Our survey and inspection crews film roofs, masts and quarries from the air, and hired craft are too often away when needed.
We want our own six-rotor camera drone, carried to site in a van and flown by a crew of two.

1. We need 100 a year. It is a premium product: reliability comes before price.
2. It carries 0.35 kg of camera and aiming gear, and hovers for 20 minutes with a fifth of the charge left.
3. Full thrust is about twice the flying weight, to hold position in gusts.
4. Ready to fly it weighs no more than 7.5 kg. It travels fully assembled, within 1,900 mm over the propellers and 520 mm of height.
5. The camera can aim all round, and from straight down to 25° above level. Parked, it stays at least 150 mm off the ground. Rotor shake must not show in the picture.
6. A level landing at 1.5 m/s, fully loaded, does no lasting damage.
7. The battery is changed in the field by hand, without tools and with the camera left on. Our chargers serve six-cell lithium packs, 21.6 V nominal.
8. A damaged arm or leg is replaced on its own with hand tools.
9. Someone standing at the craft can disable all the motors, and can cut off the battery.
10. Control and live picture reach 1 km over open ground.
11. It flies in dry weather only, at up to 35 °C.
12. We are a small drone builder. We can't make or cut carbon laminate, and this volume won't pay for large moulds.

**Design reasoning**

**What twenty minutes of hover asks**

I estimate 6.3 kg with a 0.2 kg camera unit, so 6.45 kg with the full 0.35 kg. That is 63 N, or 10.5 N a rotor. A 394 mm propeller at that thrust needs an ideal 63 W, 376 W for six. If propeller, motor and controller together return half, the craft draws about 775 W with its electronics. Four fifths of a 324 Wh pack is 259 Wh, which gives 20 minutes. There is nothing to spare, so mass governs every later choice.

**Long fixed arms, fixed legs**

The motors stand about 650 mm from the centre. Shorter arms would be lighter, but below about 590 mm the front and rear discs would lie over the skid ends and blow on them. At 650 mm all six discs clear hub, legs and camera. Folding arms would pack smaller, but the van takes the craft assembled, and a hinge adds play where the arm is most loaded.

Retracting legs would clear the camera's view. They need drives and locks, and a failed one means landing on the camera. I keep the legs fixed, which leaves a strut or a skid in the picture at some headings.

**Arm tubes without carbon**

Each arm is a 6061 tube, 30 x 1 mm and 604 mm long, in a bonded root sleeve that ends at radius 185. Full thrust of 21 N on a 465 mm lever gives 9.8 N m, or 15 MPa on a section modulus of 639 mm³. Handling decides the size: a 200 N knock at the motor gives 93 N m and 145 MPa, against a yield of 276. A 25 x 1 tube would see 214 MPa, too close for a craft that is lifted by its arms.

The arms rise 2°, and the motor seats take this out so that the rotors turn level. Two M4 bolts hold each seat. Aluminium posts inside the tube take their pull, which would otherwise flatten a 1 mm wall.

**Rotor torque and current**

A bought 3608 outrunner turns each propeller directly, with no reducer. Hover takes about 0.2 N m against 0.25 rated, and full thrust about 0.4 against a 0.45 peak. At 380 rpm per volt the motor gives 0.025 N m an ampere, so the peak takes 18 A. Six motors and the electronics draw 6 x 18 + 2 = 110 A, under the 125 A fuse, which is under the 150 A plug. Two 6 x 13 x 5 ball bearings carry the shaft. Three propellers turn each way, so their torques cancel.

**A hub built round the battery**

Two 2 mm aluminium plates, 216 mm across and 39 mm apart, carry everything. Six pairs of milled clamps between them grip the sleeves, drawn shut by four M3 bolts each. A printed hub carrying the arms itself would save parts, but nylon is some forty times less stiff than aluminium. The nylon covers therefore carry no arm or leg.

The pack is eighteen 21700 cells, six in series and three in parallel, 132 x 78 x 67 mm. Stock pouch packs of this energy run to some 180 mm and would not pass the 172 mm opening under the lid. The pack drops into a printed well through the upper plate, and three silicone buffers under the lid, squeezed by 1 mm, hold it down.

**Aiming the camera**

A pan motor hangs in a milled tray under the hub, and a tilt motor beside the camera carries the camera alone. A third, roll motor would keep the horizon level in a bank, but it adds mass and another turning joint. I leave it out, so the picture leans when the craft does; whether that serves the crews is a question still to be put to the buyer.

Swinging the whole 0.35 kg at 70 mm from the pan axis up to 120°/s in 0.2 s takes 0.018 N m; the pan motor is rated 0.05. A 0.1 kg camera 10 mm off balance asks 0.01 N m of tilt, rated 0.03. Both drive directly and have encoders. The pan bearings are 10 x 15 x 4 and the tilt bearings 6 x 10 x 3. A slip ring carries the leads through the pan axis.

Four silicone balls of 0.8 N/mm carry the unit. With 0.2 kg they give 20 Hz, against 68 Hz of rotor shake in hover, so about a tenth comes through.

**Legs that bend and recover**

At 1.5 m/s and 6.45 kg I estimate 185 N a leg and 24 mm of give, with the skids free to slide. The skid ties its two legs fore and aft, which leaves a sideways lever of 118 mm at the socket: 22 N m on a 10 x 1.5 strut, or 290 MPa. That rules out 6061, so struts, sockets and yokes are 7075-T6, with a yield of 503. The 6061 skid, 16 x 1, sees 25 N m at its pin holes if the load acts at the middle of the foam, or about 200 MPa.

**Making a hundred a year**

- Covers, battery well, arm caps and camera shells are sintered PA12, which needs no mould and lets bosses and channels grow from a thin skin. Covers and camera shells are painted.
- Plates are laser-cut, with self-clinching nuts where a 2 mm sheet is too thin to tap.
- Arm tubes and skids are sawn and drilled in jigs, so that their holes line up.
- Clamps, yokes and tray are milled, the yokes and tray with inside corners rounded for the cutter. Motor seats are turned first, then milled.
- The skid tees, 400 a year, are investment-cast in A356, because the branch leans 9° and blends into the barrel. They are cast solid and bored afterwards.
- Foam sleeves come from a small split mould.

**Wires, boards and radios**

One power board under the lower plate feeds six speed controllers. Each controller lies in its arm's root, and the tube cools it. Three phase wires run through the arm, leave by its cap and loop back to the motor. Two compasses lie in the side arms at radius 461, away from the hub's currents and 189 mm from the motors. The control antenna is on the right arm and the video antenna on the left, each on a coaxial cable. The flight controller stands on four soft balls ahead of the battery.

**Building and mending it**

The arms are finished on the bench. The upper plate is screwed into the dome, the arms slide in, and the lower plate closes the clamps. Power board, well and flight boards follow, then lower shell, legs and the wired tray.

To change an arm, take out the pack, pull the arm's plug (on a side arm the antenna and compass leads too), remove its pin screw from below and slacken four bolts. A key post sets the new motor upright. To change a leg, pull the foam off one end of the skid, drive out the skid's two pins, draw the skid out lengthwise, and drive out the pin at the yoke.

**Against the brief**

1. 100 a year: met, with no large mould. Premium price level: not costed. Reliability: not shown; every flight hangs on one pack and one flight controller. Control with a motor out must be worked out, and an endurance test run, before release.
2. 0.35 kg for 20 minutes: the sum comes out at 20 with no margin in air at 15 °C. At 35 °C the thinner air takes about 800 W, which gives 19.4: missed. The pack needs more than 15 Ah, or the craft less mass; then to be tested.
3. Thrust: 6 x 21 = 126 N, 1.99 times the loaded weight; to be tested on a thrust stand.
4. Mass: 6.45 kg loaded, by estimate; to be weighed. Size: met, 1,692 mm over the propellers and 463 mm high.
5. Aim: met, ±320° of pan, and 90° down to 30° up. Clear view: open; legs stand in it at some headings, and at 25° up so do the rotors near each arm. The buyer has yet to say if that will do. Ground clearance: met, over 190 mm at any tilt. Shake: to be tested.
6. Level landing: to be tested by dropping. The sums hold where the skids can slide outward; ground that grips them raises the loads. Landing on one skid first is the other weak case: at 1.5 m/s on uneven ground it can bring the skid to its yield at the pin holes. The skid needs a wall thicker than 1 mm, and the loads on gripping ground must be worked out before the drop test.
7. Battery: met, with one thumb screw, one plug and a six-cell pack. It lifts out from above, so the camera stays mounted, though without power meanwhile.
8. Arm or leg alone: met.
9. Making safe: met with the rotors at rest; while they turn, the hub is out of safe reach and the radio has to stop them. The control handset, which isn't in the model yet, therefore needs a stop switch for all six motors, under a flip-up guard because it works in flight too. The flight controller has still to be set to stop them itself if the link drops on the ground; before release, tests have to show that it never does so in the air. A latching button under the nose cuts all motor signals, and pulling the battery plug isolates the pack.
10. 1 km of radio: to be tested.
11. Dry weather: met; the open cooling slots rule out rain. 35 °C: to be tested, above all at the camera's boards.
12. Workshop limits: met; only the bought propellers are carbon.

design.py (build123d, millimetres) builds the pieces and their assembly, and ends with product, the parts list, where each made piece names the folder of its shop programs. Its other words: bodies: what moves as one, the first standing still; joins: how the copies of a body hold; joints: a tree, each at 0 in the pose drawn; cables: drawn only; order: each copy with the way it comes from, and how far; show: about six seconds of the product at work; yearly: how many are made in a year; spec: the ratings, loads, sizes and flows of such a product; drives: what moves each axis; tools: tool points with their payload; balances: it walks, flies, swims or balances. Part 1 of 3:

FILE: design.py
"""Six-rotor camera drone with a pan and tilt camera. The nose points along -y, the craft's left is +x."""
import functools
import math

from build123d import *


CLEAR = {2: 2.4, 2.5: 2.9, 3: 3.4, 4: 4.5, 5: 5.5}  # clearance holes
PITCH = {2: 0.4, 2.5: 0.45, 3: 0.5, 4: 0.7, 5: 0.8}
CLINCH = {3: (4.2, 6.3, 1.5), 4: (5.4, 7.9, 2)}  # self-clinching nuts: shank, body, height
UP = (Align.CENTER, Align.CENTER, Align.MIN)
DOWN = (Align.CENTER, Align.CENTER, Align.MAX)

# Arms, in the order of rotors 1 to 6
ARM_ANGLES = (300, 0, 60, 120, 180, 240)
BLADE_ANGLES = (85, 96, 102, 177, 90, 146)  # where each propeller stands to its arm
ANTENNA_ARMS = (1, 4)
BAYS = (30, 90, 150, 210, 270, 330)  # between the arms
DIHEDRAL = 2
ARM_Z = 380.5  # the arm's axis in the middle of its clamp
MOTOR_R = 650
TUBE_D, TUBE_WALL, TUBE_L = 30, 1, 604
ROOT_R = 80  # where tube and sleeve begin
SLEEVE_D, SLEEVE_L, SLEEVE_TAPER, SLEEVE_LIP = 35, 105, 14, 31.6
SLEEVE_LEAD, SLEEVE_LEAD_L = 1, 3  # taper that finds the clamp
SLEEVE_BREAK = 0.2  # breaks the edge of the lip, where a hand carries the craft
GLUE_GAP = 0.2
CLAMP_R, CLAMP_L, CLAMP_W, CLAMP_H, CLAMP_GAP, CLAMP_CORNER, CLAMP_MOUTH = 92, 24, 48, 19.5, 1.5, 2, 0.6
CLAMP_BORE = SLEEVE_D + 0.04  # leaves room for the anodising on sleeve and clamp
CLAMP_BOLTS = [(x, y) for x in (-7, 7) for y in (-20.5, 20.5)]  # pass both plates and draw the halves shut on the sleeve
CLAMP_SCREWS, CLAMP_THREAD, CLAMP_CORE = [(0, 20.5), (0, -17)], 5.5, 7  # hold each half to its plate, one way round only
CLAMP_PIN_X, CLAMP_PIN_HOLE = 7, 4.3  # passes the key post in the upper half, and in the lower the M4 screw that keeps the arm in
KEY_POST_H, KEY_NOTCH, KEY_FLARE = 6, 4.3, 2  # the post stops the arm, with its motor upright
KEY_AT = CLAMP_R - CLAMP_PIN_X - ROOT_R + SLEEVE_D / 2 * math.tan(math.radians(DIHEDRAL))  # from the arm's root
ARM_PIN_AT = CLAMP_R + CLAMP_PIN_X - ROOT_R - (TUBE_D + SLEEVE_D) / 4 * math.tan(math.radians(DIHEDRAL))
ESC_R, ESC_L, ESC_W, ESC_DROP = 125, 36, 17, 3  # each speed controller lies in its arm's root, which cools it
PHASE_PLUG, PHASE_PLUG_L, PHASE_Z = (12, 5), 5, -8  # MR30

# Arm tips
SEAT_D, SEAT_H, SEAT_BORE, SEAT_TIP, SEAT_GRIP = 33, 23, 12, 1.5, 4.5
SEAT_BOLTS = (-12.5, 12.5)
SEAT_COUNTERBORE = 6
SADDLE_D, SADDLE_T = 10, 4  # thick enough to keep the seat bolts' tips off the motor's base
SADDLE_DROP = TUBE_D / 2 + SADDLE_T
CAP_D, CAP_L, CAP_SLANT, CAP_SPIGOT_D, CAP_SPIGOT_L, CAP_WALL = 31.5, 8.5, 13, 27.6, 54, 1.6
CAP_SLOT, CAP_SLOT_PITCH = 2.4, 9.5
CRUSH_W, CRUSH_D = 8, TUBE_D - 2 * TUBE_WALL - 0.2  # a post inside the tube takes each seat bolt's pull
STEM_L, STEM_W, STEM_T, COMPASS_SIZE = 180, 12, 3, (18, 11)  # holds a compass away from the motor and from the hub's currents
SMA_D, SMA_HOLE, SMA_DROP, SMA_FACE, SMA_TAIL, SMA_WINDOW = 6.35, 6.5, 7, 8, 5, (16, 9.5)  # SMA bulkhead jack, 1/4-36
ANTENNA_L, ANTENNA_D, ANTENNA_REACH, ANTENNA_TIP = 124, 5.5, 12.5, 10

# Rotor motor: outrunner 3608 with four M3 on a 25 circle, propeller face with two M3 12 apart
MOTOR_D, MOTOR_BAND_D, MOTOR_H, MOTOR_BASE, MOTOR_BELL_Z, MOTOR_TOP, MOTOR_NECK = 44, 41.5, 21.5, 4, 13.5, 18, 18
MOTOR_PCD, MOTOR_SHAFT, MOTOR_SHAFT_L, MOTOR_POST = 25, 6, 33, 16
STATOR_D, STATOR_Z, STATOR_H, SLOTS, POLES, AIR_GAP, YOKE_BORE, MAGNET_SPACE = 36, 6, 7, 12, 14, 0.25, 38.5, 2
MOTOR_BEARING, MOTOR_BEARING_Z = (6, 13, 5), (1.5, 10.5)
SHAFT_COLLAR_D, SHAFT_COLLAR_H = 7.5, 1  # under the bell: it keeps the cap screw's pull off the bearings
SHAFT_COLLAR_Z = MOTOR_BEARING_Z[1] + MOTOR_BEARING[2]
LEAD_R, LEAD_Z, LEAD_D = 26, 2.5, 1.8
PROP_SCREWS = [(-6, 0), (6, 0)]
PROP_SEAT_H, PROP_BORE, PROP_HUB_D, PROP_HUB_H, PROP_ROOT_W = 4.5, 6.03, 19, 5.5, 13
SPINNER_D, SPINNER_TOP_D, SPINNER_H, SPINNER_SLOT = 26.4, 19, 10.7, 14
SPINNER_LIFT = 0.3  # its skirt stays clear of the seat, so that it bears on the propeller
CAMBER = 0.025  # of the chord; 22 N and 0.42 N m at 6000 rpm
BLADE = [(14.5, 13, 5, 0), (30, 21, 4.2, 14), (55, 30, 3.4, 19), (85, 35, 3, 15), (120, 34, 2.5, 11.5),
         (150, 30, 2.1, 9), (175, 24, 1.7, 7.5), (190, 18, 1.3, 7), (197, 10, 1, 6.5)]  # radius, chord, thickness, pitch angle
AEROFOIL = [(0.5, 0), (0.42, 0.33), (0.2, 0.52), (-0.1, 0.48), (-0.38, 0.24), (-0.5, -0.05), (-0.38, -0.22), (-0.1, -0.36), (0.2, -0.44), (0.42, -0.3)]

# Hub skin: tangent arcs from the apex round to the underside, as (radius, slope at its end)
HUB_TOP, HUB_WALL = 451, 2
HUB_ARCS = ((170, 37), (62, 70), (28, 160), (130, 180))
LID_R, SEAM, LEDGE_R, BELLY_R = 90, 0.5, 86, 110
CROWN_R, CROWN_H = 24, 2
COLLAR_D, COLLAR_R, COLLAR_FLARE, COLLAR_BLEND = 39.5, 130, (104, 30), 16
CROWN_SCREWS, CROWN_SCREW_R, LID_BOSS_D, LID_BOSS_Z = (60, 180, 300), 35, 11, 448
TONGUES, TONGUE_ARC, TONGUE_T, TONGUE_REACH, TONGUE_PLAY = (246, 294), 8, 2.5, 3, 0.3  # hook the lid's front under the ledge
LATCH_Y, LATCH_SEAT, LATCH_POCKET, LID_POST_H, LID_WASHER_T = 80, 427.5, 18, 20, 0.8  # a thumb screw holds the lid's rear
THUMB_D, THUMB_DISC, THUMB_H, THUMB_COLLAR, THUMB_L, THUMB_KNURLS = 16, 3.5, 9.5, 8, 12, 46  # DIN 464 M4
SHELL_SCREW_R, SHELL_BOSS_D, SHELL_GRIP = 99, 10, 2.5

# Hub frame and electronics
PLATE_R, PLATE_T, THIN_T = 108, 2, 1.5
LOWER_Z, UPPER_Z = ARM_Z - CLAMP_H - PLATE_T, ARM_Z + CLAMP_H
FLOOR_Z = UPPER_Z + PLATE_T
AIR_HOLE_D, AIR_HOLE_R = 14, 85
WINDOW = (102, 114)  # the power board comes out here
BOARD_SIZE, BOARD_CORNER, BOARD_T, BOARD_POST_H = (90, 110), 3, 1.6, 14  # it hangs under the lower plate
BOARD_HOLES = [(x, y) for x in (-38, 38) for y in (-37, 37)]
BOARD_TOP = LOWER_Z + PLATE_T - BOARD_POST_H
BOARD_Z = BOARD_TOP - BOARD_T
ROW_Y, ROW_SLOT = 48.5, (88, 10)  # the board's plugs stand in two rows, before and behind the battery
ARM_SOCKETS = [(19, -ROW_Y), (35, -ROW_Y), (35, ROW_Y), (-35, ROW_Y), (-35, -ROW_Y), (-19, -ROW_Y)]
ARM_SOCKET_SIZE, ARM_SOCKET_H, ARM_PLUG_H = (14, 6), 12, 11  # XT30 (2+2)
ARM_SOCKET_PINS = [(4.5, 0, 2), (-0.5, 0, 2), (-4.7, 1.2, 0.9), (-4.7, -1.2, 0.9)]  # x, y, hole: plus, minus, throttle and its return
POLE_X, BATTERY_WIRE_D, BATTERY_WIRE_HOLE = 6.5, 6.5, 4.5  # 8 AWG
BOARD_PLUGS = {"controller": (0, -ROW_Y), "gimbal": (-20.5, ROW_Y), "sensor": (20.5, ROW_Y)}
DECK_Y, DECK_W, DECK_WINDOW, STACK, STACK_PITCH, STACK_POST_H = -63.5, 54, (22, 16), 38, 30.5, 6
POST_EDGE = 6  # from a self-clinching post's centre to the sheet's edge
DECK_SIZE = (DECK_W, STACK_PITCH + 2 * POST_EDGE)
DECK_BALLS, DECK_BALL_H, DECK_BALL_NECK = [(x, y) for x in (-22.5, 22.5) for y in (-11, 11)], 6, 4  # keep the rotors' shake from the inertial sensors
DECK_Z = FLOOR_Z + DECK_BALL_H
CONTROLLER_Z = DECK_Z + STACK_POST_H
GPS_Z = CONTROLLER_Z + BOARD_T + STACK_POST_H
RADIO_X, RADIO_Y, RADIO_SIZE, RADIO_PLUG_Y, RADIO_PLUG_H = 37.5, -61, (16, 32, 7), 13.5, 4
BATTERY_SOCKET = dict(y=53, size=(26, 13), ear=17.5, ear_t=3, mouth=4, back=14, plug=14)  # in the upper plate, under the lid
GIMBAL_SOCKET = dict(y=98, size=(16, 6), ear=13.5, ear_t=-2, mouth=12, back=8, plug=12)  # in the lower plate, behind the tray
SENSOR_SIZE = (13, 13, 7)
BUTTON_AT, BUTTON_Z, BUTTON_HOLE, BUTTON_PANEL = (0, -84), 348.5, 12.2, 4

# Battery: eighteen 21700 cells lie along y, six wide and three high; it goes in from above, under the lid
BATTERY_SIZE, BATTERY_ROUND, BATTERY_EDGE, PAD_SIZE = (132, 78, 67), 10, 2, (110, 74, 2)
BATTERY_Z = LOWER_Z + PLATE_T + PAD_SIZE[2]
BATTERY_TOP = BATTERY_Z + BATTERY_SIZE[2]
OUTLET_Y, OUTLET_SIZE = -14, (22, 12, 8)  # holds the fuse, and the leads leave it
WELL_PLAY, WELL_WALL, WELL_RIM, WELL_LEAD, WELL_ARCH, WELL_SCREWS = 1, 1.5, 4, 2, (96, 33), [(-74.5, 0), (74.5, 0)]
EYE_X, EYE_D = 56, 10  # the antenna, compass and video leads come up through the well's two eyes
BUFFER_D, BUFFER_H, BUFFER_THREAD, BUFFER_SQUEEZE = 12, 14, 7, 1  # three under the lid hold the pack down
BUFFER_Z = BATTERY_TOP - BUFFER_SQUEEZE + BUFFER_H

# Landing gear; places along a strut are measured from the skid's axis
SKID_X, SKID_D, SKID_WALL, SKID_L, TEE_Y = 213, 16, 1, 656, 119
SPLAY, RAKE = 24, 9
STRUT_D, STRUT_WALL, STRUT_FROM, STRUT_TO = 10, 1.5, 14, 325
FERRULE_D, SOCKET_FROM, SOCKET_TO = 12.5, 295, 350
SPIGOT_D, SPIGOT_PLAY, SPIGOT_L, SPIGOT_ROOT, SPIGOT_TIP, LEG_PIN_AT, SHORT_PIN_L = 10, 0.06, 20, 0.5, 0.8, 12, 12  # each leg is pinned on a spigot of its yoke
TEE_D, TEE_L, TEE_ROOT_D, TEE_REACH, TEE_ROUND, TEE_PIN_X, PIN_D = 20, 50, 16, 47, 1.2, 17, 3
FOAM_D, FOAM_L, FOAM_BORE, FOAM_RIBS, FOAM_GROOVE, FOAM_END = 30, 119, 15.6, 6, 1.6, 4
SKID_Z = FOAM_D / 2
PLUG_HEAD, PLUG_SHANK = 3, 10
YOKE_Y, YOKE_W, LUG_W, YOKE_T, YOKE_BOLT_X, YOKE_ROUND = 65, 16, 13, 8, 36, 2
YOKE_POST_W, YOKE_POST_H, YOKE_KEY_HOLE = 10, 13, 4  # a 2.5 key passes the hole to the clamp bolt above
YOKE_Z = LOWER_Z - YOKE_POST_H - YOKE_T
YOKE_SINK = 2.24 * 4  # ISO 10642 head

# Tray
TRAY_SIZE, TRAY_CORNER, TRAY_WALL, TRAY_FLOOR = (107, 138, 39), 4, 4.5, 2.5
SLAT, SLAT_GAP, SLAT_DEPTH, SLAT_GAPS = 4, 3, 3, 5
VENT_L, VENT_DEPTH, VENT_R = 60, 9, 20
TRAY_SCREWS = [(x, y) for x in (-46.5, 46.5) for y in (-62, 62)]
TRAY_GRIP, TRAY_COUNTERBORE, POCKET_CHAMFER, POCKET_R = 13, 6, 12, 8.5
GATE_W = 24  # lets the leads out at the back
TRAY_PINS = [(s * (GATE_W - PIN_D - 0.4) / 2, 66.5) for s in (-1, 1)]  # hang from the rear yoke into the gate: the tray fits one way round
TRAY_Z = YOKE_Z - TRAY_SIZE[2]
TRAY_IN = TRAY_Z + TRAY_FLOOR
DRIVER_Y, DRIVER_POST_H = 34, 6

# Gimbal
PAN_Y, STALK_D, STALK_BORE, STALK_L, STALK_FLANGE_D, STALK_FLANGE_T = -26, 10, 5, 63, 27, 2.5
PAN_HOLE = 44  # the pan motor goes in through it, and swings clear in it
STALK_PILOT, STALK_SCREW, STALK_SCREW_SEAT = 1.5, 8, 7.5
DAMPERS, DAMPER_H, DAMPER_NECK, DAMPING_RIM, DAMPING_HOLE = [(x, y) for x in (-31, 31) for y in (-29, 29)], 15, 7, 6, 14
DAMPING_Z = TRAY_IN + DAMPER_H
PAN = dict(d=35, h=13, bore=8.4, bearing=(10, 15, 4), base_pcd=25, bell_pcd=20, screw=2.5)
TILT = dict(d=28, h=12, bore=4.5, bearing=(6, 10, 3), base_pcd=20, bell_pcd=14, screw=2)
GIMBAL_BASE, GIMBAL_BELL = 3, 2.8
RING_FLANGE, RING_HEAD, RING_BODY, RING_STUB = 1.5, 5.5, 7.5, 2  # slip ring
PAN_Z = DAMPING_Z - RING_FLANGE
STALK_Z = PAN_Z - PAN["h"]
TILT_Y, TILT_Z, CAMERA_DIP, TILT_RANGE = -88, 241, 15, (-30, 90)
STOP_ARC, STOP_L, STOP_OVER = 24, 3, 10  # a lug on the boss stops the unpowered camera so many degrees past its range
BOSS_D, BOSS_FACE, BOSS_ROOT, BOSS_WALL, BOSS_CAP_T, BOSS_FLOOR = 31.5, -33.5, -23.2, 1.1, 1, (-29, -27)
ARM_LOW, ARM_HIGH, ARM_HUB_D, ARM_HUB_TOP, GROOVE_W, GROOVE_TOP = -12, 2, 16, 20, 2.6, -3
ARM_OUTSIDE = [(-32.5, 12), (-29.5, 29), (-25.5, 46), (-19, 60), (-8, 67.5), (0, 69)]
ARM_INSIDE = [(0, 55), (-9, 54.5), (-16.5, 50.5), (-20.7, 41), (-23.2, 28), (-23.2, 12)]
TILT_LEADS = (11.5, -6.5)  # where the tilt motor's leads leave its base
GROOVE = [(0, 62), (-8.5, 61), (-17, 55.5), (-23, 43.5), (-26.4, 28.5), (-29.5, 12)]
CAMERA = [(-19.5, 44, -27.5, 14.5), (-5, 44.5, -27.5, 18), (12, 43.5, -26.5, 21.5), (29, 39, -22.5, 24.5), (46, 28, -11, 23)]  # y, width, low, high
CAMERA_WALL, CAMERA_CORNER, CAMERA_EDGE, LENS_Z = 1.6, 4, 2, -6.5
CAMERA_VENT_W, CAMERA_VENT_PITCH, CAMERA_VENTS, CAMERA_INLET_L, CAMERA_OUTLET_L = 2, 4, 5, 24, 18  # air goes in underneath and out at the tail
COVER_D, COVER_HOLE, COVER_X = 22, 19, (19.4, 20.8)
FRONT_RIM, FRONT_H, FRONT_FACE, FRONT_SCREWS = 1, 4, (36, 35, 9), [(x, y) for x in (-18, 18) for y in (-17, 17)]
SCREW_BOSS_D, SCREW_CORE = 5.5, 1.7  # for 2.2 tapping screws
FRAME_SIZE, FRAME_X, FRAME_DEPTH, FRAME_SCREWS = (28, 23), 3.7, 28.5, [(14.7, -8.5), (14.7, 8.5)]
MODULE, MODULE_POST, MODULE_SCREWS = 22, 2, [(0, -8), (0, 8)]
BEZEL_D, BEZEL_H, BEZEL_SPIGOT_D, BEZEL_SPIGOT_L, GLASS_D, GLASS_SEAT = 33, 3, 28, 2.5, 25, 0.5


def polar(radius, angle):
    return radius * math.cos(math.radians(angle)), radius * math.sin(math.radians(angle))


def spun(point, angle):
    c, s = polar(1, angle)
    return point[0] * c - point[1] * s, point[0] * s + point[1] * c


def square(pitch, y=0):
    return [(a * pitch / 2, y + b * pitch / 2) for a, b in ((1, 1), (-1, 1), (-1, -1), (1, -1))]


def circle_of_four(pcd):
    return [polar(pcd / 2, 45 + 90 * k) for k in range(4)]


def outline(points, plane=Plane.XZ):
    """A closed sketch through (u, v) points; a third number is the radius of the arc that ends there, positive when clockwise."""
    with BuildSketch(plane) as sketch:
        with BuildLine():
            for a, b in zip(points, [*points[1:], points[0]]):
                if len(b) == 3:
                    RadiusArc(a[:2], b[:2], b[2])
                else:
                    Line(a[:2], b[:2])
        make_face()
    return sketch.sketch


def bore(places, d, z0, z1):
    """Cuts upright holes in the part that is being built."""
    with Locations(*[(x, y, z0) for x, y in places]):
        Cylinder(d / 2, z1 - z0, align=UP, mode=Mode.SUBTRACT)


CENTRE = [(0, 0)]
CLAMP_HOLES = [spun((CLAMP_R + x, y), a) for a in ARM_ANGLES for x, y in CLAMP_BOLTS]
CLAMP_SCREW_HOLES = [spun((CLAMP_R + x, y), a) for a in ARM_ANGLES for x, y in CLAMP_SCREWS]
KEY_HOLES, ARM_PIN_HOLES = ([polar(CLAMP_R + s * CLAMP_PIN_X, a) for a in ARM_ANGLES] for s in (-1, 1))
DOME_HOLES = [polar(SHELL_SCREW_R, a) for a in BAYS]
SHELL_HOLES = [polar(SHELL_SCREW_R, a) for a in BAYS if a != 90]  # the gimbal's socket takes the rear bay
YOKE_HOLES = [(x, y) for y in (-YOKE_Y, YOKE_Y) for x in (-YOKE_BOLT_X, YOKE_BOLT_X)]
YOKE_KEY_HOLES = [(x, y + YOKE_Y) for x, y in CLAMP_HOLES if abs(y + YOKE_Y) < YOKE_W / 2 and math.hypot(x, y) < CLAMP_R]
LID_HOLES = [polar(CROWN_SCREW_R, a) for a in CROWN_SCREWS]
BATTERY_EARS, GIMBAL_EARS = ([(side * s["ear"], s["y"]) for side in (-1, 1)] for s in (BATTERY_SOCKET, GIMBAL_SOCKET))
DECK_BALL_HOLES = [(x, y + DECK_Y) for x, y in DECK_BALLS]
EYES = [(-EYE_X, -ROW_Y), (EYE_X, -ROW_Y)]
TUBE_END = ROOT_R + TUBE_L


def arm_frame(angle):
    """x runs out along the arm's axis from the middle of the hub."""
    return Rot(0, 0, angle) * Pos(CLAMP_R, 0, ARM_Z) * Rot(0, -DIHEDRAL, 0) * Pos(-CLAMP_R, 0, 0)


def leg_frame(side, end):
    """z runs up the strut from the skid's axis; side and end are the signs of x and y."""
    return Pos(side * SKID_X, end * TEE_Y, SKID_Z) * Rot(0, -side * SPLAY, 0) * Rot(end * RAKE, 0, 0)


# ---- Hub skin

def hub_line(inset, r_from, r_to):
    """The skin's section, inset below the outside, from a radius on the top round to a radius on the underside (None: only the point on the top at r_from)."""
    points, r, z, slope = [], 0, HUB_TOP, 0
    for radius, end in HUB_ARCS:
        s, c = math.sin(math.radians(slope)), math.cos(math.radians(slope))
        cr, cz, size = r - radius * s, z - radius * c, radius - inset
        if not points:
            points.append((r_from, cz + math.sqrt(size ** 2 - r_from ** 2)))
            if r_to is None:
                return points[0]
        s, c = math.sin(math.radians(end)), math.cos(math.radians(end))
        if end > 90 and cr + size * s < r_to:
            return [*points, (r_to, cz - math.sqrt(size ** 2 - (r_to - cr) ** 2), size)]
        points.append((cr + size * s, cz + size * c, size))
        r, z, slope = cr + radius * s, cz + radius * c, end
    return [*points, (r_to, points[-1][1])]


@functools.cache
def hub_body(inset):
    return revolve(outline(hub_line(inset, 0, 0)), Axis.Z, mode=Mode.PRIVATE)


LEDGE_Z = hub_line(HUB_WALL, LID_R, None)[1] - SEAM / 2


def make_dome():
    inner, outer = hub_body(HUB_WALL), hub_body(0)
    flare_r, flare = COLLAR_FLARE
    with BuildPart() as collar:
        revolve(outline([(flare_r, 0), (flare_r, flare), (COLLAR_R - 1, COLLAR_D / 2, -42), (COLLAR_R, COLLAR_D / 2 - 1), (COLLAR_R, 0)], Plane.XY), Axis.X)
    with BuildPart() as bosses:
        with Locations(*[(x, y, FLOOR_Z) for x, y in DOME_HOLES]):
            Cylinder(SHELL_BOSS_D / 2, 30, align=UP)
        add(hub_body(HUB_WALL / 2), mode=Mode.INTERSECT)
        bore(DOME_HOLES, 4, FLOOR_Z, FLOOR_Z + 7)  # for heat-set inserts
    with BuildPart() as dome:
        add(outer)
        add([arm_frame(a) * collar.part for a in ARM_ANGLES])
        fillet(dome.edges().filter_by(GeomType.BSPLINE), COLLAR_BLEND)
        add(inner, mode=Mode.SUBTRACT)
        bore(CENTRE, 2 * BELLY_R, TRAY_Z, LOWER_Z)  # the lower shell's seam lies underneath
        revolve(outline([(LEDGE_R, LEDGE_Z - HUB_WALL), (LEDGE_R, LEDGE_Z), (LID_R + 2, LEDGE_Z), (LID_R + 5, LEDGE_Z - HUB_WALL)]), Axis.Z)  # ledge under the lid
        bore(CENTRE, 2 * LID_R, LEDGE_Z, HUB_TOP + 1)
        add(bosses.part)
        with Locations(*[arm_frame(a) * Pos(COLLAR_R - 10, 0, 0) * Rot(0, 90, 0) for a in ARM_ANGLES]):
            Cylinder(SLEEVE_D / 2 + SEAM, 32, mode=Mode.SUBTRACT)
    return dome.part


def make_lid():
    edge, radius = LID_R - SEAM, HUB_ARCS[0][0]
    crown, latch = hub_line(0, CROWN_R, None), [(0, LATCH_Y)]
    hook, stem, tip = LEDGE_Z - HUB_WALL - TONGUE_PLAY, LEDGE_R - SEAM, LEDGE_R + TONGUE_REACH
    with BuildPart() as fittings:
        tongue = outline([(stem - 3.5, hook - TONGUE_T), (tip, hook - TONGUE_T), (tip, hook - 0.8), (tip - 1.2, hook), (stem, hook), (stem, HUB_TOP), (stem - 3.5, HUB_TOP)])
        for angle in TONGUES:
            revolve(Rot(0, 0, angle - TONGUE_ARC / 2) * tongue, Axis.Z, TONGUE_ARC)
        with Locations((0, LATCH_Y, LATCH_SEAT - HUB_WALL)):
            Cylinder(LATCH_POCKET / 2 + HUB_WALL, LATCH_POCKET, align=UP)
        with Locations((0, LATCH_Y, FLOOR_Z + LID_POST_H + LID_WASHER_T)):
            Cylinder(SHELL_BOSS_D / 2, LATCH_POCKET, align=UP)
        with Locations(*[(x, y, BUFFER_Z) for x, y in LID_HOLES]):
            Cylinder(LID_BOSS_D / 2 + HUB_WALL, LID_BOSS_Z - BUFFER_Z, align=UP)
        add(hub_body(HUB_WALL / 2), mode=Mode.INTERSECT)
    with BuildPart() as lid:
        revolve(outline([(0, HUB_TOP - HUB_WALL), (0, HUB_TOP + CROWN_H), (CROWN_R - 0.6, crown[1] + CROWN_H - 0.3, 150), (CROWN_R, crown[1] + CROWN_H - 1), crown,
                         (*hub_line(0, edge, None), radius), hub_line(HUB_WALL, edge, None), (*hub_line(HUB_WALL, CROWN_R, None), HUB_WALL - radius)]), Axis.Z)
        add(fittings.part)
        with Locations(*[(x, y, BUFFER_Z) for x, y in LID_HOLES]):
            Cylinder(LID_BOSS_D / 2, LID_BOSS_Z - BUFFER_Z, align=UP)
        bore(LID_HOLES, LID_BOSS_D + 0.4, LID_BOSS_Z, HUB_TOP)
        bore(LID_HOLES, CLEAR[5], BUFFER_Z, HUB_TOP)
        bore(latch, LATCH_POCKET, LATCH_SEAT, HUB_TOP)
        bore(latch, CLEAR[4], FLOOR_Z, LATCH_SEAT)
    return lid.part


def socket_way(kind, play):
    with BuildSketch() as way:
        with Locations((0, kind["y"])):
            RectangleRounded(*[v + play for v in kind["size"]], play)
    return way.sketch


def make_lower_shell():
    channel, yokes = YOKE_Z + YOKE_T + SEAM, [(0, -YOKE_Y, YOKE_Z), (0, YOKE_Y, YOKE_Z)]
    with BuildPart() as bosses:
        with Locations(*[(x, y, LOWER_Z) for x, y in SHELL_HOLES]):
            Cylinder(SHELL_BOSS_D / 2, 20, align=DOWN)
        with Locations((*BUTTON_AT, BUTTON_Z + BUTTON_PANEL)):
            Cylinder(10.5, 10, align=DOWN)
        with Locations(*yokes):
            Box(2 * BELLY_R, YOKE_W + 3 * HUB_WALL, channel + HUB_WALL - YOKE_Z, align=UP)
        add(hub_body(HUB_WALL / 2), mode=Mode.INTERSECT)
    with BuildPart() as shell:
        add(hub_body(0))
        add(hub_body(HUB_WALL), mode=Mode.SUBTRACT)
        with Locations((0, 0, LOWER_Z)):
            Cylinder(BELLY_R - SEAM, 30, align=DOWN, mode=Mode.INTERSECT)
        add(bosses.part)
        with Locations((0, 0, YOKE_Z + SEAM)):
            Box(WINDOW[0] + 2 * HUB_WALL, WINDOW[1] - 18, YOKE_T, align=UP)  # skirts that close the gap over the tray
        with Locations(*yokes):
            Box(2 * BELLY_R, YOKE_W + 2 * SEAM, channel - YOKE_Z, align=UP, mode=Mode.SUBTRACT)  # channels for the yokes
        with BuildSketch(Plane.XY.offset(TRAY_Z)):
            RectangleRounded(*WINDOW, 8)
            add(socket_way(GIMBAL_SOCKET, 1.4))
            with Locations(*[(x, y - math.copysign(HUB_WALL, y)) for x, y in YOKE_HOLES]):
                Rectangle(YOKE_POST_W + 7, YOKE_W + 2 * SEAM + 2 * HUB_WALL)
            with Locations(*[(side * x, -5) for side in (-1, 1) for x in (58, 64, 70, 76)]):
                SlotOverall(44, 3, rotation=90)  # cooling air
        extrude(amount=LOWER_Z - TRAY_Z, mode=Mode.SUBTRACT)
        bore(CLAMP_HOLES, 7, TRAY_Z, LOWER_Z)  # a key frees one arm with the shell in place
        bore(ARM_PIN_HOLES, 8.6, TRAY_Z, LOWER_Z)
        bore([BUTTON_AT], 16, TRAY_Z, BUTTON_Z)
        bore([BUTTON_AT], BUTTON_HOLE, TRAY_Z, LOWER_Z)
        bore([BUTTON_AT], 19, BUTTON_Z + BUTTON_PANEL, LOWER_Z)
        bore(SHELL_HOLES, CLEAR[3], TRAY_Z, LOWER_Z)
        bore(SHELL_HOLES, 6.4, TRAY_Z, LOWER_Z - SHELL_GRIP)
    return shell.part


# ---- Hub frame

def well_outline(grow, eyes=True):
    """The room for the battery, and for the leads in two eyes before it, grown all round."""
    w, l, _ = BATTERY_SIZE
    with BuildSketch() as well:
        RectangleRounded(w + 2 * (WELL_PLAY + grow), l + 2 * (WELL_PLAY + grow), BATTERY_EDGE + grow)
        if eyes:
            with Locations(*[(x, y + EYE_D / 2) for x, y in EYES]):
                SlotCenterToCenter(EYE_D, EYE_D + 2 * grow, rotation=90)
    return well.sketch


def upper_plate_flat():
    with BuildSketch() as flat:
        Circle(PLATE_R)
        add([well_outline(WELL_WALL + 0.3), socket_way(BATTERY_SOCKET, 0.8)], mode=Mode.SUBTRACT)
        with Locations((0, DECK_Y)):
            RectangleRounded(*DECK_WINDOW, 4, mode=Mode.SUBTRACT)
        for places, d in (([*CLAMP_HOLES, *KEY_HOLES, *WELL_SCREWS], CLINCH[3][0]), ([*DOME_HOLES, *CLAMP_SCREW_HOLES, *BATTERY_EARS], CLEAR[3]), ([(0, LATCH_Y)], CLEAR[4]), (DECK_BALL_HOLES, DECK_BALL_NECK)):
            with Locations(*places):
                Circle(d / 2, mode=Mode.SUBTRACT)
    return flat.sketch


def make_upper_plate():
    with BuildPart() as plate:
        extrude(upper_plate_flat(), PLATE_T)
    return plate.part


def lower_plate_flat():
    with BuildSketch() as flat:
        Circle(PLATE_R)
        with Locations((0, -ROW_Y), (0, ROW_Y)):
            RectangleRounded(*ROW_SLOT, 2, mode=Mode.SUBTRACT)
        with Locations((0, BATTERY_SOCKET["y"])):
            RectangleRounded(2 * BATTERY_SOCKET["ear"] + 10, BATTERY_SOCKET["size"][1] + 4, 2, mode=Mode.SUBTRACT)  # the battery's socket comes up with the board
        add(socket_way(GIMBAL_SOCKET, 0.8), mode=Mode.SUBTRACT)
        air = [BUTTON_AT, *[polar(AIR_HOLE_R, a) for a in BAYS if a % 90]]
        for places, d in (([*CLAMP_HOLES, *CLAMP_SCREW_HOLES], CLEAR[3]), ([*SHELL_HOLES, *GIMBAL_EARS, *BOARD_HOLES], CLINCH[3][0]), ([*YOKE_HOLES, *ARM_PIN_HOLES], CLINCH[4][0]), (air, AIR_HOLE_D)):
            with Locations(*places):
                Circle(d / 2, mode=Mode.SUBTRACT)
    return flat.sketch


def make_lower_plate():
    with BuildPart() as plate:
        extrude(lower_plate_flat(), PLATE_T)
    return plate.part


def deck_flat():
    with BuildSketch() as flat:
        RectangleRounded(*DECK_SIZE, 4)
        RectangleRounded(*DECK_WINDOW, 4, mode=Mode.SUBTRACT)
        with Locations(*DECK_BALLS):
            Circle(DECK_BALL_NECK / 2, mode=Mode.SUBTRACT)
        with Locations(*square(STACK_PITCH)):
            Circle(CLINCH[3][0] / 2, mode=Mode.SUBTRACT)
    return flat.sketch


def make_deck():
    with BuildPart() as deck:
        extrude(deck_flat(), PLATE_T)
    return deck.part


def socket_turn(x):
    """Each arm socket has its plus pole outboard."""
    return 0 if x > 0 else 180


def make_power_board():
    with BuildPart() as board:
        with BuildSketch():
            RectangleRounded(*BOARD_SIZE, BOARD_CORNER)
            with Locations(*BOARD_HOLES):
                Circle(1.6, mode=Mode.SUBTRACT)
            with Locations((-POLE_X, ROW_Y), (POLE_X, ROW_Y)):
                Circle(BATTERY_WIRE_HOLE / 2, mode=Mode.SUBTRACT)
            for u, v, hole in ARM_SOCKET_PINS:
                with Locations(*[Pos(x, y) * Rot(0, 0, socket_turn(x)) * Pos(u, v) for x, y in ARM_SOCKETS]):
                    Circle(hole / 2, mode=Mode.SUBTRACT)
        extrude(amount=BOARD_T)
    return board.part


def make_battery_well():
    """Hangs by its rim from the upper plate, at z = 0. It guides the pack and keeps the leads off it; with the pack out, a hand reaches the arms' plugs through its arches."""
    depth, mouth = FLOOR_Z - LOWER_Z - PLATE_T - SEAM, well_outline(0, eyes=False)
    with BuildPart() as well:
        extrude(well_outline(WELL_WALL, eyes=False), -depth)
        extrude(well_outline(WELL_WALL), -2 * PLATE_T)
        with BuildSketch():
            add(well_outline(WELL_RIM))
            SlotCenterToCenter(2 * WELL_SCREWS[1][0], 9)
        extrude(amount=WELL_RIM)
        extrude(mouth, depth, both=True, mode=Mode.SUBTRACT)
        chamfer(well.faces().sort_by(Axis.Z)[-1].inner_wires()[0].edges(), WELL_LEAD)
        with BuildSketch(Plane.XZ):
            with Locations((0, -depth)):
                RectangleRounded(WELL_ARCH[0], 2 * WELL_ARCH[1], 8)
        extrude(amount=BATTERY_SIZE[1], both=True, mode=Mode.SUBTRACT)
        bore(EYES, EYE_D, -depth, WELL_RIM)
        bore(WELL_SCREWS, CLEAR[3], 0, WELL_RIM)
    return well.part


def make_clamp_half():  # turned over, the lower half is the upper one
    r, slope = CLAMP_BORE / 2, math.tan(math.radians(DIHEDRAL))
    with BuildPart() as clamp:
        with BuildSketch():
            RectangleRounded(CLAMP_L, CLAMP_W, CLAMP_CORNER)
        extrude(amount=CLAMP_H - CLAMP_GAP / 2)
        with Locations(Pos(0, 0, CLAMP_H) * Rot(0, 90 - DIHEDRAL, 0)):
            Cylinder(r, 2 * CLAMP_L, mode=Mode.SUBTRACT)
        with Locations(*[Pos(s * CLAMP_L / 2, 0, CLAMP_H + s * slope * CLAMP_L / 2) * Rot(0, -s * 90, 0) for s in (-1, 1)]):
            Cone(r + CLAMP_MOUTH, r - CLAMP_MOUTH, 2 * CLAMP_MOUTH, align=UP, mode=Mode.SUBTRACT)
        bore(CLAMP_BOLTS, CLEAR[3], 0, CLAMP_H)
        bore([(CLAMP_PIN_X, 0)], CLAMP_PIN_HOLE, 0, CLAMP_H)
        bore(CLAMP_SCREWS, 3, 0, CLAMP_THREAD)
        bore(CLAMP_SCREWS, 3 - PITCH[3], 0, CLAMP_CORE)
    return clamp.part


# ---- Arms; tube and sleeve lie along z, with their underside at +x

def make_arm_sleeve():
    r, lip, inside, half = SLEEVE_D / 2, SLEEVE_LIP / 2, (TUBE_D + GLUE_GAP) / 2, KEY_NOTCH / 2
    with BuildPart() as sleeve:
        revolve(outline([(inside, 0), (r - SLEEVE_LEAD, 0), (r, SLEEVE_LEAD_L), (r, SLEEVE_L - SLEEVE_TAPER), (lip, SLEEVE_L - SLEEVE_BREAK), (lip - SLEEVE_BREAK, SLEEVE_L),
                         (inside + 0.3, SLEEVE_L), (inside, SLEEVE_L - 0.3)]), Axis.Z)
        with Locations(Pos(0, 0, ARM_PIN_AT) * Rot(0, 90, 0)):
            Cylinder(CLEAR[4] / 2, SLEEVE_D, align=UP, mode=Mode.SUBTRACT)
        notch = outline([(half + KEY_FLARE, 0), (half, KEY_FLARE), (half, KEY_AT), (0, KEY_AT + half, -half), (-half, KEY_AT, -half), (-half, KEY_FLARE), (-half - KEY_FLARE, 0)], Plane.YZ)
        extrude(notch, SLEEVE_D, dir=(-1, 0, 0), mode=Mode.SUBTRACT)
    return sleeve.part


def make_arm_tube():
    with BuildPart() as tube:
        with BuildSketch():
            Circle(TUBE_D / 2)
            Circle(TUBE_D / 2 - TUBE_WALL, mode=Mode.SUBTRACT)
        extrude(amount=TUBE_L)
        with Locations(Pos(0, 0, ARM_PIN_AT) * Rot(0, 90, 0)):
            Cylinder(CLEAR[4] / 2, TUBE_D, align=UP, mode=Mode.SUBTRACT)
        with Locations(*[Pos(0, 0, MOTOR_R + x - ROOT_R) * Rot(0, 90, 0) for x in SEAT_BOLTS]):
            Cylinder(CLEAR[4] / 2, 2 * TUBE_D, mode=Mode.SUBTRACT)
    return tube.part


def make_arm_cap():
    """Along x from the tube's end. Its spigot carries the two crush posts under the motor seat; its slots let the wires out and air in."""
    face = Pos(CAP_L, 0, 0) * Rot(0, CAP_SLANT, 0)
    r = CAP_SPIGOT_D / 2
    with BuildPart() as cap:
        revolve(outline([(-CAP_SPIGOT_L, 0), (-CAP_SPIGOT_L, r - 0.6), (1 - CAP_SPIGOT_L, r), (0, r), (0, CAP_D / 2), (2 * CAP_L, CAP_D / 2), (2 * CAP_L, 0)], Plane.XY), Axis.X)
        split(bisect_by=Plane(face * Rot(0, 90, 0)), keep=Keep.BOTTOM)
        fillet(cap.faces().sort_by(Axis.X)[-1].edges(), 1)
        with Locations(Pos(CAP_L / 2, 0, 0) * Rot(0, -90, 90)):
            Cylinder(r - CAP_WALL, 2 * CAP_SPIGOT_L, align=UP, mode=Mode.SUBTRACT)
        with Locations(*[(MOTOR_R + x - TUBE_END, 0) for x in SEAT_BOLTS]):
            Box(CRUSH_W + GLUE_GAP, CRUSH_W + GLUE_GAP, TUBE_D, mode=Mode.SUBTRACT)
        with Locations((CAP_L, 0, CAP_SLOT_PITCH), (CAP_L, 0, -CAP_SLOT_PITCH)):
            Box(2 * CAP_L - 1, 11, CAP_SLOT, mode=Mode.SUBTRACT)
        for z in (CAP_SLOT_PITCH, 0, -CAP_SLOT_PITCH):
            with Locations((CAP_L + z * math.tan(math.radians(CAP_SLANT)) + 0.5, 0, z)):
                Box(4, 2 * CAP_D, CAP_SLOT, mode=Mode.SUBTRACT)
    return cap.part


def make_antenna_cap():
    with BuildPart() as cap:
        add(make_arm_cap())
        with Locations(Pos(CAP_L / 2, 0, -SMA_DROP) * Rot(0, 90, 0)):
            Cylinder(5.2, SMA_FACE - CAP_L / 2, align=UP)
            Cylinder(SMA_HOLE / 2, CAP_L, align=UP, mode=Mode.SUBTRACT)
        with Locations(Pos(SMA_FACE, 0, -SMA_DROP) * Rot(0, 90, 0)):
            Cylinder(5.2, CAP_L, align=UP, mode=Mode.SUBTRACT)
        with Locations((-SMA_WINDOW[0] / 2, 0, 0)):
            Box(*SMA_WINDOW, TUBE_D, align=DOWN, mode=Mode.SUBTRACT)  # the jack goes in here
        with BuildSketch(Plane.YZ.offset(1 - CAP_SPIGOT_L)):
            Circle(CAP_SPIGOT_D / 2)
            with Locations((0, -CAP_SPIGOT_D / 2)):
                Rectangle(STEM_W, 2 * STEM_T, mode=Mode.INTERSECT)
        extrude(amount=-STEM_L)
    return cap.part


def crush_outline():
    with BuildSketch() as crowned:
        Circle(CRUSH_D / 2)
        Rectangle(TUBE_D, CRUSH_W, mode=Mode.INTERSECT)
    return crowned.sketch


def make_crush_post():
    """Lies along x; its ends are crowned to the tube's bore, which runs along z."""
    with BuildPart() as post:
        extrude(crush_outline(), CRUSH_W / 2, both=True)
        Cylinder(CLEAR[4] / 2, TUBE_D, rotation=(0, 90, 0), mode=Mode.SUBTRACT)
    return post.part


SEAT_TO_ARM = Rot(0, -DIHEDRAL, 0)  # the seat stands upright on the rising tube


def make_motor_seat():
    r = SEAT_D / 2
    with BuildPart() as seat:
        Cylinder(r, SEAT_H, align=DOWN)
        with Locations(SEAT_TO_ARM * Pos(0, 0, -SEAT_H) * Rot(0, 90, 0)):
            Cylinder(TUBE_D / 2, 2 * SEAT_D, mode=Mode.SUBTRACT)
        for s in (-1, 1):  # pointed cheeks
            extrude(outline([(s * SEAT_TIP, -SEAT_H), (s * (r + 1), -SEAT_H), (s * (r + 1), r + 1 - SEAT_TIP - SEAT_H)]), SEAT_D, both=True, mode=Mode.SUBTRACT)
        bore(CENTRE, SEAT_BORE, -SEAT_H, 0)
        bore(circle_of_four(MOTOR_PCD), CLEAR[3], -SEAT_H, 0)
        bore(circle_of_four(MOTOR_PCD), SEAT_COUNTERBORE, -SEAT_H, -SEAT_GRIP)
        with Locations(*[SEAT_TO_ARM * Pos(x, 0, 0) for x in SEAT_BOLTS]):
            Cylinder(2, 2 * SEAT_H, mode=Mode.SUBTRACT)
    return seat.part


PROP_SEAT = [(PROP_HUB_D / 2, 0), (SPINNER_D / 2 - 0.2, PROP_SEAT_H, -8)]
SPINNER = [(SPINNER_D / 2, 0), (SPINNER_TOP_D / 2, SPINNER_H, -18)]
SPINNER_BORE, SPINNER_SKIRT, SPINNER_POCKET, SPINNER_POCKET_W = PROP_HUB_D + 0.6, PROP_HUB_H - SPINNER_LIFT, 2.2, 6.4


def make_propeller_seat():
    with BuildPart() as seat:
        revolve(outline([(PROP_BORE / 2, 0), *PROP_SEAT, (PROP_BORE / 2, PROP_SEAT_H)]), Axis.Z)
        bore(PROP_SCREWS, CLEAR[3], 0, PROP_SEAT_H)
    return seat.part


def make_propeller_cap():
    with BuildPart() as cap:
        revolve(outline([(SPINNER_BORE / 2, 0), *SPINNER, (CLEAR[4] / 2, SPINNER_H), (CLEAR[4] / 2, SPINNER_SKIRT), (SPINNER_BORE / 2, SPINNER_SKIRT)]), Axis.Z)
        Box(2 * SPINNER_D, SPINNER_SLOT, SPINNER_SKIRT, align=UP, mode=Mode.SUBTRACT)  # lets the blades out, and keys the cap to them so that its screw carries no drag
        with BuildSketch(Plane.XY.offset(SPINNER_SKIRT)):
            SlotCenterToCenter(2 * PROP_SCREWS[1][0], SPINNER_POCKET_W)  # room for the screw heads and the shaft's end
        extrude(amount=SPINNER_POCKET, mode=Mode.SUBTRACT)
    return cap.part


# ---- Landing gear

def yoke_leg(side):
    """The strut's frame at the socket's shoulder, in the front yoke's own coordinates."""
    return Pos(0, YOKE_Y, -YOKE_Z) * leg_frame(side, -1) * Pos(0, 0, SOCKET_TO)


def yoke_profile():
    """Seen along y. Each lug follows its strut, and is left long for its spigot."""
    at = yoke_leg(1).position
    lean, half = math.tan(math.radians(SPLAY)), LUG_W / 2 / math.cos(math.radians(SPLAY))
    long, top = SPIGOT_L + 2, YOKE_T + YOKE_POST_H
    a, b = YOKE_BOLT_X + YOKE_POST_W / 2, YOKE_BOLT_X - YOKE_POST_W / 2
    right = [(at.X - half + lean * at.Z, 0), (at.X - half + lean * long, at.Z - long), (at.X + half + lean * long, at.Z - long), (at.X + half - lean * (YOKE_T - at.Z), YOKE_T),
             (a, YOKE_T), (a, top), (b, top), (b, YOKE_T)]
    with BuildSketch(Plane.XZ) as profile:
        Polygon(*right, *[(-x, z) for x, z in right[::-1]], align=None)
        tips, under, over, tops = profile.vertices().group_by(Axis.Y)
        for corners, radius in (([v for v in over if abs(v.X) > a + 1], 6), ([*under, *[v for v in over if abs(v.X) < a + 1]], 4.5), ([*tips, *tops], 2.2)):
            fillet([v for v in profile.vertices() if any(v.distance_to(c) < 0.01 for c in corners)], radius)
    return profile.sketch


YOKE_TRAY_SCREWS = [(x, y + YOKE_Y) for x, y in TRAY_SCREWS if y < 0]
YOKE_TRAY_PINS = [(x, YOKE_Y - y) for x, y in TRAY_PINS]
SPIGOT_R = (SPIGOT_D - SPIGOT_PLAY) / 2


def make_leg_yoke():
    with BuildPart() as spigot:
        revolve(outline([(0, 0), (SPIGOT_R + SPIGOT_ROOT, 0), (SPIGOT_R, -SPIGOT_ROOT, -SPIGOT_ROOT), (SPIGOT_R, SPIGOT_TIP - SPIGOT_L), (SPIGOT_R - SPIGOT_TIP, -SPIGOT_L), (0, -SPIGOT_L)]), Axis.Z)
        with Locations((0, 0, -LEG_PIN_AT)):
            Cylinder(PIN_D / 2, FERRULE_D, rotation=(0, 90, 0), mode=Mode.SUBTRACT)
    with BuildPart() as yoke:
        extrude(yoke_profile(), YOKE_W / 2, both=True)
        fillet([e for f in yoke.faces().filter_by(Axis.Y) for e in f.edges()], YOKE_ROUND)
        with Locations(yoke_leg(1), yoke_leg(-1)):
            Cylinder(YOKE_W, 2 * SPIGOT_L, align=DOWN, mode=Mode.SUBTRACT)
            add(spigot.part)
        with Locations(*[Pos(x, 0, 0) * Rot(180, 0, 0) for x in (-YOKE_BOLT_X, YOKE_BOLT_X)]):
            CounterSinkHole(CLEAR[4] / 2, YOKE_SINK / 2, YOKE_T + YOKE_POST_H + 1, 90)
        bore(YOKE_TRAY_SCREWS, 3, 0, YOKE_T + YOKE_POST_H)
        bore(YOKE_TRAY_PINS, PIN_D, 0, YOKE_T)
        bore(YOKE_KEY_HOLES, YOKE_KEY_HOLE, -YOKE_T, YOKE_T)
    return yoke.part


SOCKET_L, SOCKET_BORE_L, SOCKET_REAMED, SOCKET_VENT = SOCKET_TO - SOCKET_FROM, STRUT_TO - SOCKET_FROM, SPIGOT_L + 0.5, 5
STRUT_BORE = STRUT_D + GLUE_GAP
DRILL_POINT = 1 / math.tan(math.radians(59))  # depth of a drill's cone for each millimetre of radius


def make_leg_socket():
    r, inside, seat, vent = FERRULE_D / 2, STRUT_BORE / 2, SPIGOT_D / 2, SOCKET_VENT / 2
    drilled, floor = seat - 0.1, SOCKET_L - SOCKET_REAMED
    with BuildPart() as socket:
        revolve(outline([(inside, 0), (r - 0.4, 0), (r, 0.4), (r, SOCKET_L), (seat + SPIGOT_ROOT, SOCKET_L), (seat, SOCKET_L - SPIGOT_ROOT), (seat, floor), (drilled, floor), (drilled, floor - 1),
                         (vent, floor - 1 - (drilled - vent) * DRILL_POINT), (vent, SOCKET_BORE_L + (inside - vent) * DRILL_POINT), (inside, SOCKET_BORE_L)]), Axis.Z)
        with Locations((0, 0, SOCKET_L - LEG_PIN_AT)):
            Cylinder(PIN_D / 2, 2 * FERRULE_D, rotation=(0, 90, 0), mode=Mode.SUBTRACT)
    return socket.part


def make_strut():
    with BuildPart() as strut:
        with BuildSketch():
            Circle(STRUT_D / 2)
            Circle(STRUT_D / 2 - STRUT_WALL, mode=Mode.SUBTRACT)
        extrude(amount=STRUT_TO - STRUT_FROM)
    return strut.part


TEE_BRANCH = Rot(RAKE, 0, 0)

def tee_casting():
    """The skid runs along y; the branch rises along z and leans toward -y."""
    with BuildPart() as tee:
        Cylinder(TEE_D / 2, TEE_L, rotation=(90, 0, 0))
        fillet(tee.edges().filter_by(GeomType.CIRCLE), TEE_ROUND)
        with Locations(TEE_BRANCH):
            Cone(TEE_ROOT_D / 2 + 0.8, FERRULE_D / 2, TEE_REACH, align=UP)
        fillet(tee.edges().filter_by(GeomType.BSPLINE), 1.5)
    return tee.part


def make_skid_tee():
    with BuildPart() as tee:
        add(tee_casting())
        Cylinder((SKID_D + GLUE_GAP) / 2, TEE_L, rotation=(90, 0, 0), mode=Mode.SUBTRACT)
        with Locations(TEE_BRANCH * Pos(0, 0, STRUT_FROM)):
            Cylinder(STRUT_BORE / 2, TEE_REACH, align=UP, mode=Mode.SUBTRACT)
            Cone(0, STRUT_BORE / 2, STRUT_BORE / 2 * DRILL_POINT, align=DOWN, mode=Mode.SUBTRACT)
        bore([(0, TEE_PIN_X)], PIN_D, -TEE_D, TEE_D)
    return tee.part


def make_skid():
    with BuildPart() as skid:
        Cylinder(SKID_D / 2, SKID_L, rotation=(90, 0, 0))
        Cylinder(SKID_D / 2 - SKID_WALL, SKID_L, rotation=(90, 0, 0), mode=Mode.SUBTRACT)
        bore([(0, s * (TEE_Y + TEE_PIN_X)) for s in (-1, 1)], PIN_D, -SKID_D, SKID_D)
    return skid.part


def make_foam_sleeve():
    r, rib = FOAM_D / 2, FOAM_L / FOAM_RIBS
    grooves = [p for k in range(1, FOAM_RIBS) for p in ((r, k * rib - 3), (r - FOAM_GROOVE, k * rib - 0.4, -3.3), (r - FOAM_GROOVE, k * rib + 0.4), (r, k * rib + 3, -3.3))]
    with BuildPart() as foam:
        revolve(outline([(FOAM_BORE / 2, 0), (r - FOAM_END, 0), (r, FOAM_END, -FOAM_END), *grooves, (r, FOAM_L - FOAM_END), (r - FOAM_END, FOAM_L, -FOAM_END), (FOAM_BORE / 2, FOAM_L)]), Axis.Z)
    return foam.part


PLUG_R = SKID_D / 2 - SKID_WALL - GLUE_GAP
PLUG_HEAD_R = FOAM_BORE / 2 - 0.05


def make_skid_plug():
    with BuildPart() as plug:
        revolve(outline([(0, -PLUG_SHANK), (PLUG_R - 0.6, -PLUG_SHANK), (PLUG_R, 1.5 - PLUG_SHANK), (PLUG_R, 0), (PLUG_HEAD_R, 0), (PLUG_HEAD_R, PLUG_HEAD - 0.4), (PLUG_HEAD_R - 0.4, PLUG_HEAD), (0, PLUG_HEAD)]), Axis.Z)
    return plug.part


# ---- Tray

def tray_pocket():
    w, h, c = TRAY_SIZE[0] / 2 - TRAY_WALL, TRAY_SIZE[1] / 2 - TRAY_WALL, POCKET_CHAMFER
    with BuildSketch() as pocket:
        Polygon((w, c - h), (w, h - c), (w - c, h), (c - w, h), (-w, h - c), (-w, c - h), (c - w, -h), (w - c, -h), align=None)
        fillet(pocket.vertices(), POCKET_R)
    return pocket.sketch


GAP_HEIGHTS = [SLAT + k * (SLAT + SLAT_GAP) for k in range(SLAT_GAPS)]
DAMPER_HOLES = [(x, y + PAN_Y) for x, y in DAMPERS]


def make_tray():
    w, l, h = TRAY_SIZE
    with BuildPart() as tray:
        with BuildSketch():
            RectangleRounded(w, l, TRAY_CORNER)
        extrude(amount=h)
        extrude(Pos(0, 0, TRAY_FLOOR) * tray_pocket(), h, mode=Mode.SUBTRACT)
        for z in GAP_HEIGHTS:
            with BuildSketch(Plane.XY.offset(z)):
                Rectangle(w + 2, l + 2)
                RectangleRounded(w - 2 * SLAT_DEPTH, l - 2 * SLAT_DEPTH, TRAY_CORNER - SLAT_DEPTH, mode=Mode.SUBTRACT)
                with Locations(*[(s * (w / 2 + VENT_R - VENT_DEPTH), 0) for s in (-1, 1)]):
                    SlotCenterToCenter(VENT_L, 2 * VENT_R, rotation=90)  # the gaps open into vents along both sides
            extrude(amount=SLAT_GAP, mode=Mode.SUBTRACT)
        with Locations((0, l / 2, SLAT)):
            Box(GATE_W, 4 * TRAY_WALL, h, align=UP, mode=Mode.SUBTRACT)
        bore(TRAY_SCREWS, CLEAR[3], 0, h)
        bore(TRAY_SCREWS, TRAY_COUNTERBORE, 0, h - TRAY_GRIP)
        bore([(0, PAN_Y)], PAN_HOLE, 0, TRAY_FLOOR)
        bore(DAMPER_HOLES, DAMPER_NECK, 0, TRAY_FLOOR)
        bore(square(STACK_PITCH, DRIVER_Y), CLINCH[3][0], 0, TRAY_FLOOR)
    return tray.part


def pad_flat():
    with BuildSketch() as flat:
        RectangleRounded(*PAD_SIZE[:2], 4)
    return flat.sketch


def make_battery_pad():
    with BuildPart() as pad:
        extrude(pad_flat(), PAD_SIZE[2])
    return pad.part


# ---- Gimbal and camera

def damping_flat():
    with BuildSketch() as flat:
        RectangleRounded(*[2 * (v + DAMPING_RIM) for v in DAMPERS[-1]], DAMPING_RIM)
        Circle(DAMPING_HOLE / 2, mode=Mode.SUBTRACT)  # passes the slip ring's plugs
        with Locations(*DAMPERS):
            Circle(DAMPER_NECK / 2, mode=Mode.SUBTRACT)
        with Locations(*circle_of_four(PAN["base_pcd"])):
            Circle(CLEAR[2.5] / 2, mode=Mode.SUBTRACT)
    return flat.sketch


def make_damping_plate():
    with BuildPart() as plate:
        extrude(damping_flat(), PLATE_T)
    return plate.part


STALK_PILOT_D = PAN["bore"] - 0.1


def make_stalk():
    r, flange = STALK_D / 2, STALK_FLANGE_D / 2
    with BuildPart() as stalk:
        revolve(outline([(STALK_BORE / 2, -STALK_L), (r - 0.4, -STALK_L), (r, 0.4 - STALK_L), (r, -STALK_FLANGE_T - 1), (r + 1, -STALK_FLANGE_T, 1), (flange, -STALK_FLANGE_T), (flange, 0),
                         (STALK_PILOT_D / 2, 0), (STALK_PILOT_D / 2, STALK_PILOT - 0.3), (STALK_PILOT_D / 2 - 0.3, STALK_PILOT), (STALK_BORE / 2, STALK_PILOT)]), Axis.Z)
        bore(circle_of_four(PAN["bell_pcd"]), CLEAR[2.5], -STALK_FLANGE_T, 0)
        with Locations(Pos(0, 0, STALK_SCREW - STALK_L) * Rot(-90, 0, 0)):
            Cylinder(2.5 / 2, STALK_D, align=UP, mode=Mode.SUBTRACT)
    return stalk.part


def along_x(places, d, x0, x1, mode=Mode.SUBTRACT):
    """Round holes or bosses along x at (y, z) in the part that is being built."""
    with Locations(*[Pos(x0, y, z) * Rot(0, 90, 0) for y, z in places]):
        Cylinder(d / 2, x1 - x0, align=UP, mode=mode)


def about_x(r0, r1, x0, x1, start, arc, mode):
    """Part of a ring about x in the part that is being built; angles run from +y toward +z."""
    revolve(Rot(start, 0, 0) * outline([(x0, r0), (x1, r0), (x1, r1), (x0, r1)], Plane.XY), Axis.X, arc, mode=mode)


ARM_REACH = PAN_Y - TILT_Y
ARM_SEAT = STALK_Z - STALK_L - TILT_Z


def make_gimbal_arm():
    """About the tilt axis: the boss holds the tilt motor, and the arm sweeps round behind the camera to the stalk."""
    stalk = [(0, ARM_REACH)]
    with BuildPart() as arm:
        with BuildSketch(Plane.XY.offset(ARM_LOW)):
            with BuildLine():
                Spline(*ARM_OUTSIDE)
                Line(ARM_OUTSIDE[-1], ARM_INSIDE[0])
                Spline(*ARM_INSIDE[:-1])
                Polyline(*ARM_INSIDE[-2:], (BOSS_ROOT, 8), (ARM_OUTSIDE[0][0], 8), ARM_OUTSIDE[0])
            make_face()
        extrude(amount=ARM_HIGH - ARM_LOW)
        along_x(CENTRE, BOSS_D, BOSS_FACE + BOSS_CAP_T, BOSS_ROOT, Mode.ADD)
        with Locations((*stalk[0], ARM_LOW)):
            Cylinder(ARM_HUB_D / 2, ARM_HUB_TOP - ARM_LOW, align=UP)
        along_x(CENTRE, BOSS_D - 2 * BOSS_WALL, BOSS_FACE, BOSS_FLOOR[0])
        along_x(CENTRE, BOSS_D - 2 * BOSS_WALL, BOSS_FLOOR[1], 0)
        about_x(BOSS_D / 2 - BOSS_WALL, BOSS_D / 2, BOSS_ROOT, BOSS_ROOT + STOP_L, -STOP_ARC / 2, STOP_ARC, Mode.ADD)
        along_x(CENTRE, 9, *BOSS_FLOOR)
        along_x([TILT_LEADS], 4, *BOSS_FLOOR)
        along_x(circle_of_four(TILT["base_pcd"]), CLEAR[2], *BOSS_FLOOR)
        bore(stalk, STALK_D + 0.3, ARM_SEAT, ARM_HUB_TOP)
        bore(stalk, STALK_D - 2, ARM_LOW, ARM_SEAT)
        with BuildSketch(Plane.XY.offset(ARM_LOW)):  # cable groove, open below
            with BuildLine():
                Spline(*GROOVE)
            trace(line_width=GROOVE_W)
        extrude(amount=GROOVE_TOP - ARM_LOW, mode=Mode.SUBTRACT)
        with Locations(Pos(0, ARM_REACH, ARM_SEAT + STALK_SCREW) * Rot(-90, 0, 0)):
            Cylinder(CLEAR[2.5] / 2, ARM_HUB_D, align=UP, mode=Mode.SUBTRACT)
        with Locations(Pos(0, ARM_REACH + STALK_SCREW_SEAT, ARM_SEAT + STALK_SCREW) * Rot(-90, 0, 0)):
            Cylinder(2.8, 2, align=UP, mode=Mode.SUBTRACT)
        with Locations((BOSS_FACE + BOSS_CAP_T, 0, -BOSS_D / 2)):
            Box(1.6, 4, 4, mode=Mode.SUBTRACT)  # to prise the cap off
    return arm.part


def make_boss_cap():
    r, lip = BOSS_D / 2, BOSS_D / 2 - BOSS_WALL - 0.25
    with BuildPart() as cap:
        revolve(outline([(0, 0), (r - 0.7, 0), (r, 0.7), (r, BOSS_CAP_T), (lip, BOSS_CAP_T), (lip, BOSS_CAP_T + 1), (lip - 1, BOSS_CAP_T + 1), (lip - 1, BOSS_CAP_T), (0, BOSS_CAP_T)]), Axis.Z)
    return cap.part


@functools.cache
def camera_body(inset):
    """About the tilt axis, looking along -y. The inset body stays open at the front."""
    with BuildPart() as body:
        for k, (y, width, low, high) in enumerate(CAMERA):
            with BuildSketch(Plane.XZ.offset(inset * (k == len(CAMERA) - 1) - y)):
                with Locations((0, (low + high) / 2)):
                    RectangleRounded(width - 2 * inset, high - low - 2 * inset, CAMERA_CORNER - inset)
        loft()
        if not inset:
            fillet(body.faces().sort_by(Axis.Y)[-1].edges(), CAMERA_EDGE)
    return body.part


ROTOR_X = BOSS_FLOOR[1] + TILT["h"]  # the tilt motor's face, on which the camera hangs
MOUTH = Pos(0, CAMERA[0][0], LENS_Z) * Rot(90, 0, 0)  # the housing's open end; z runs forward
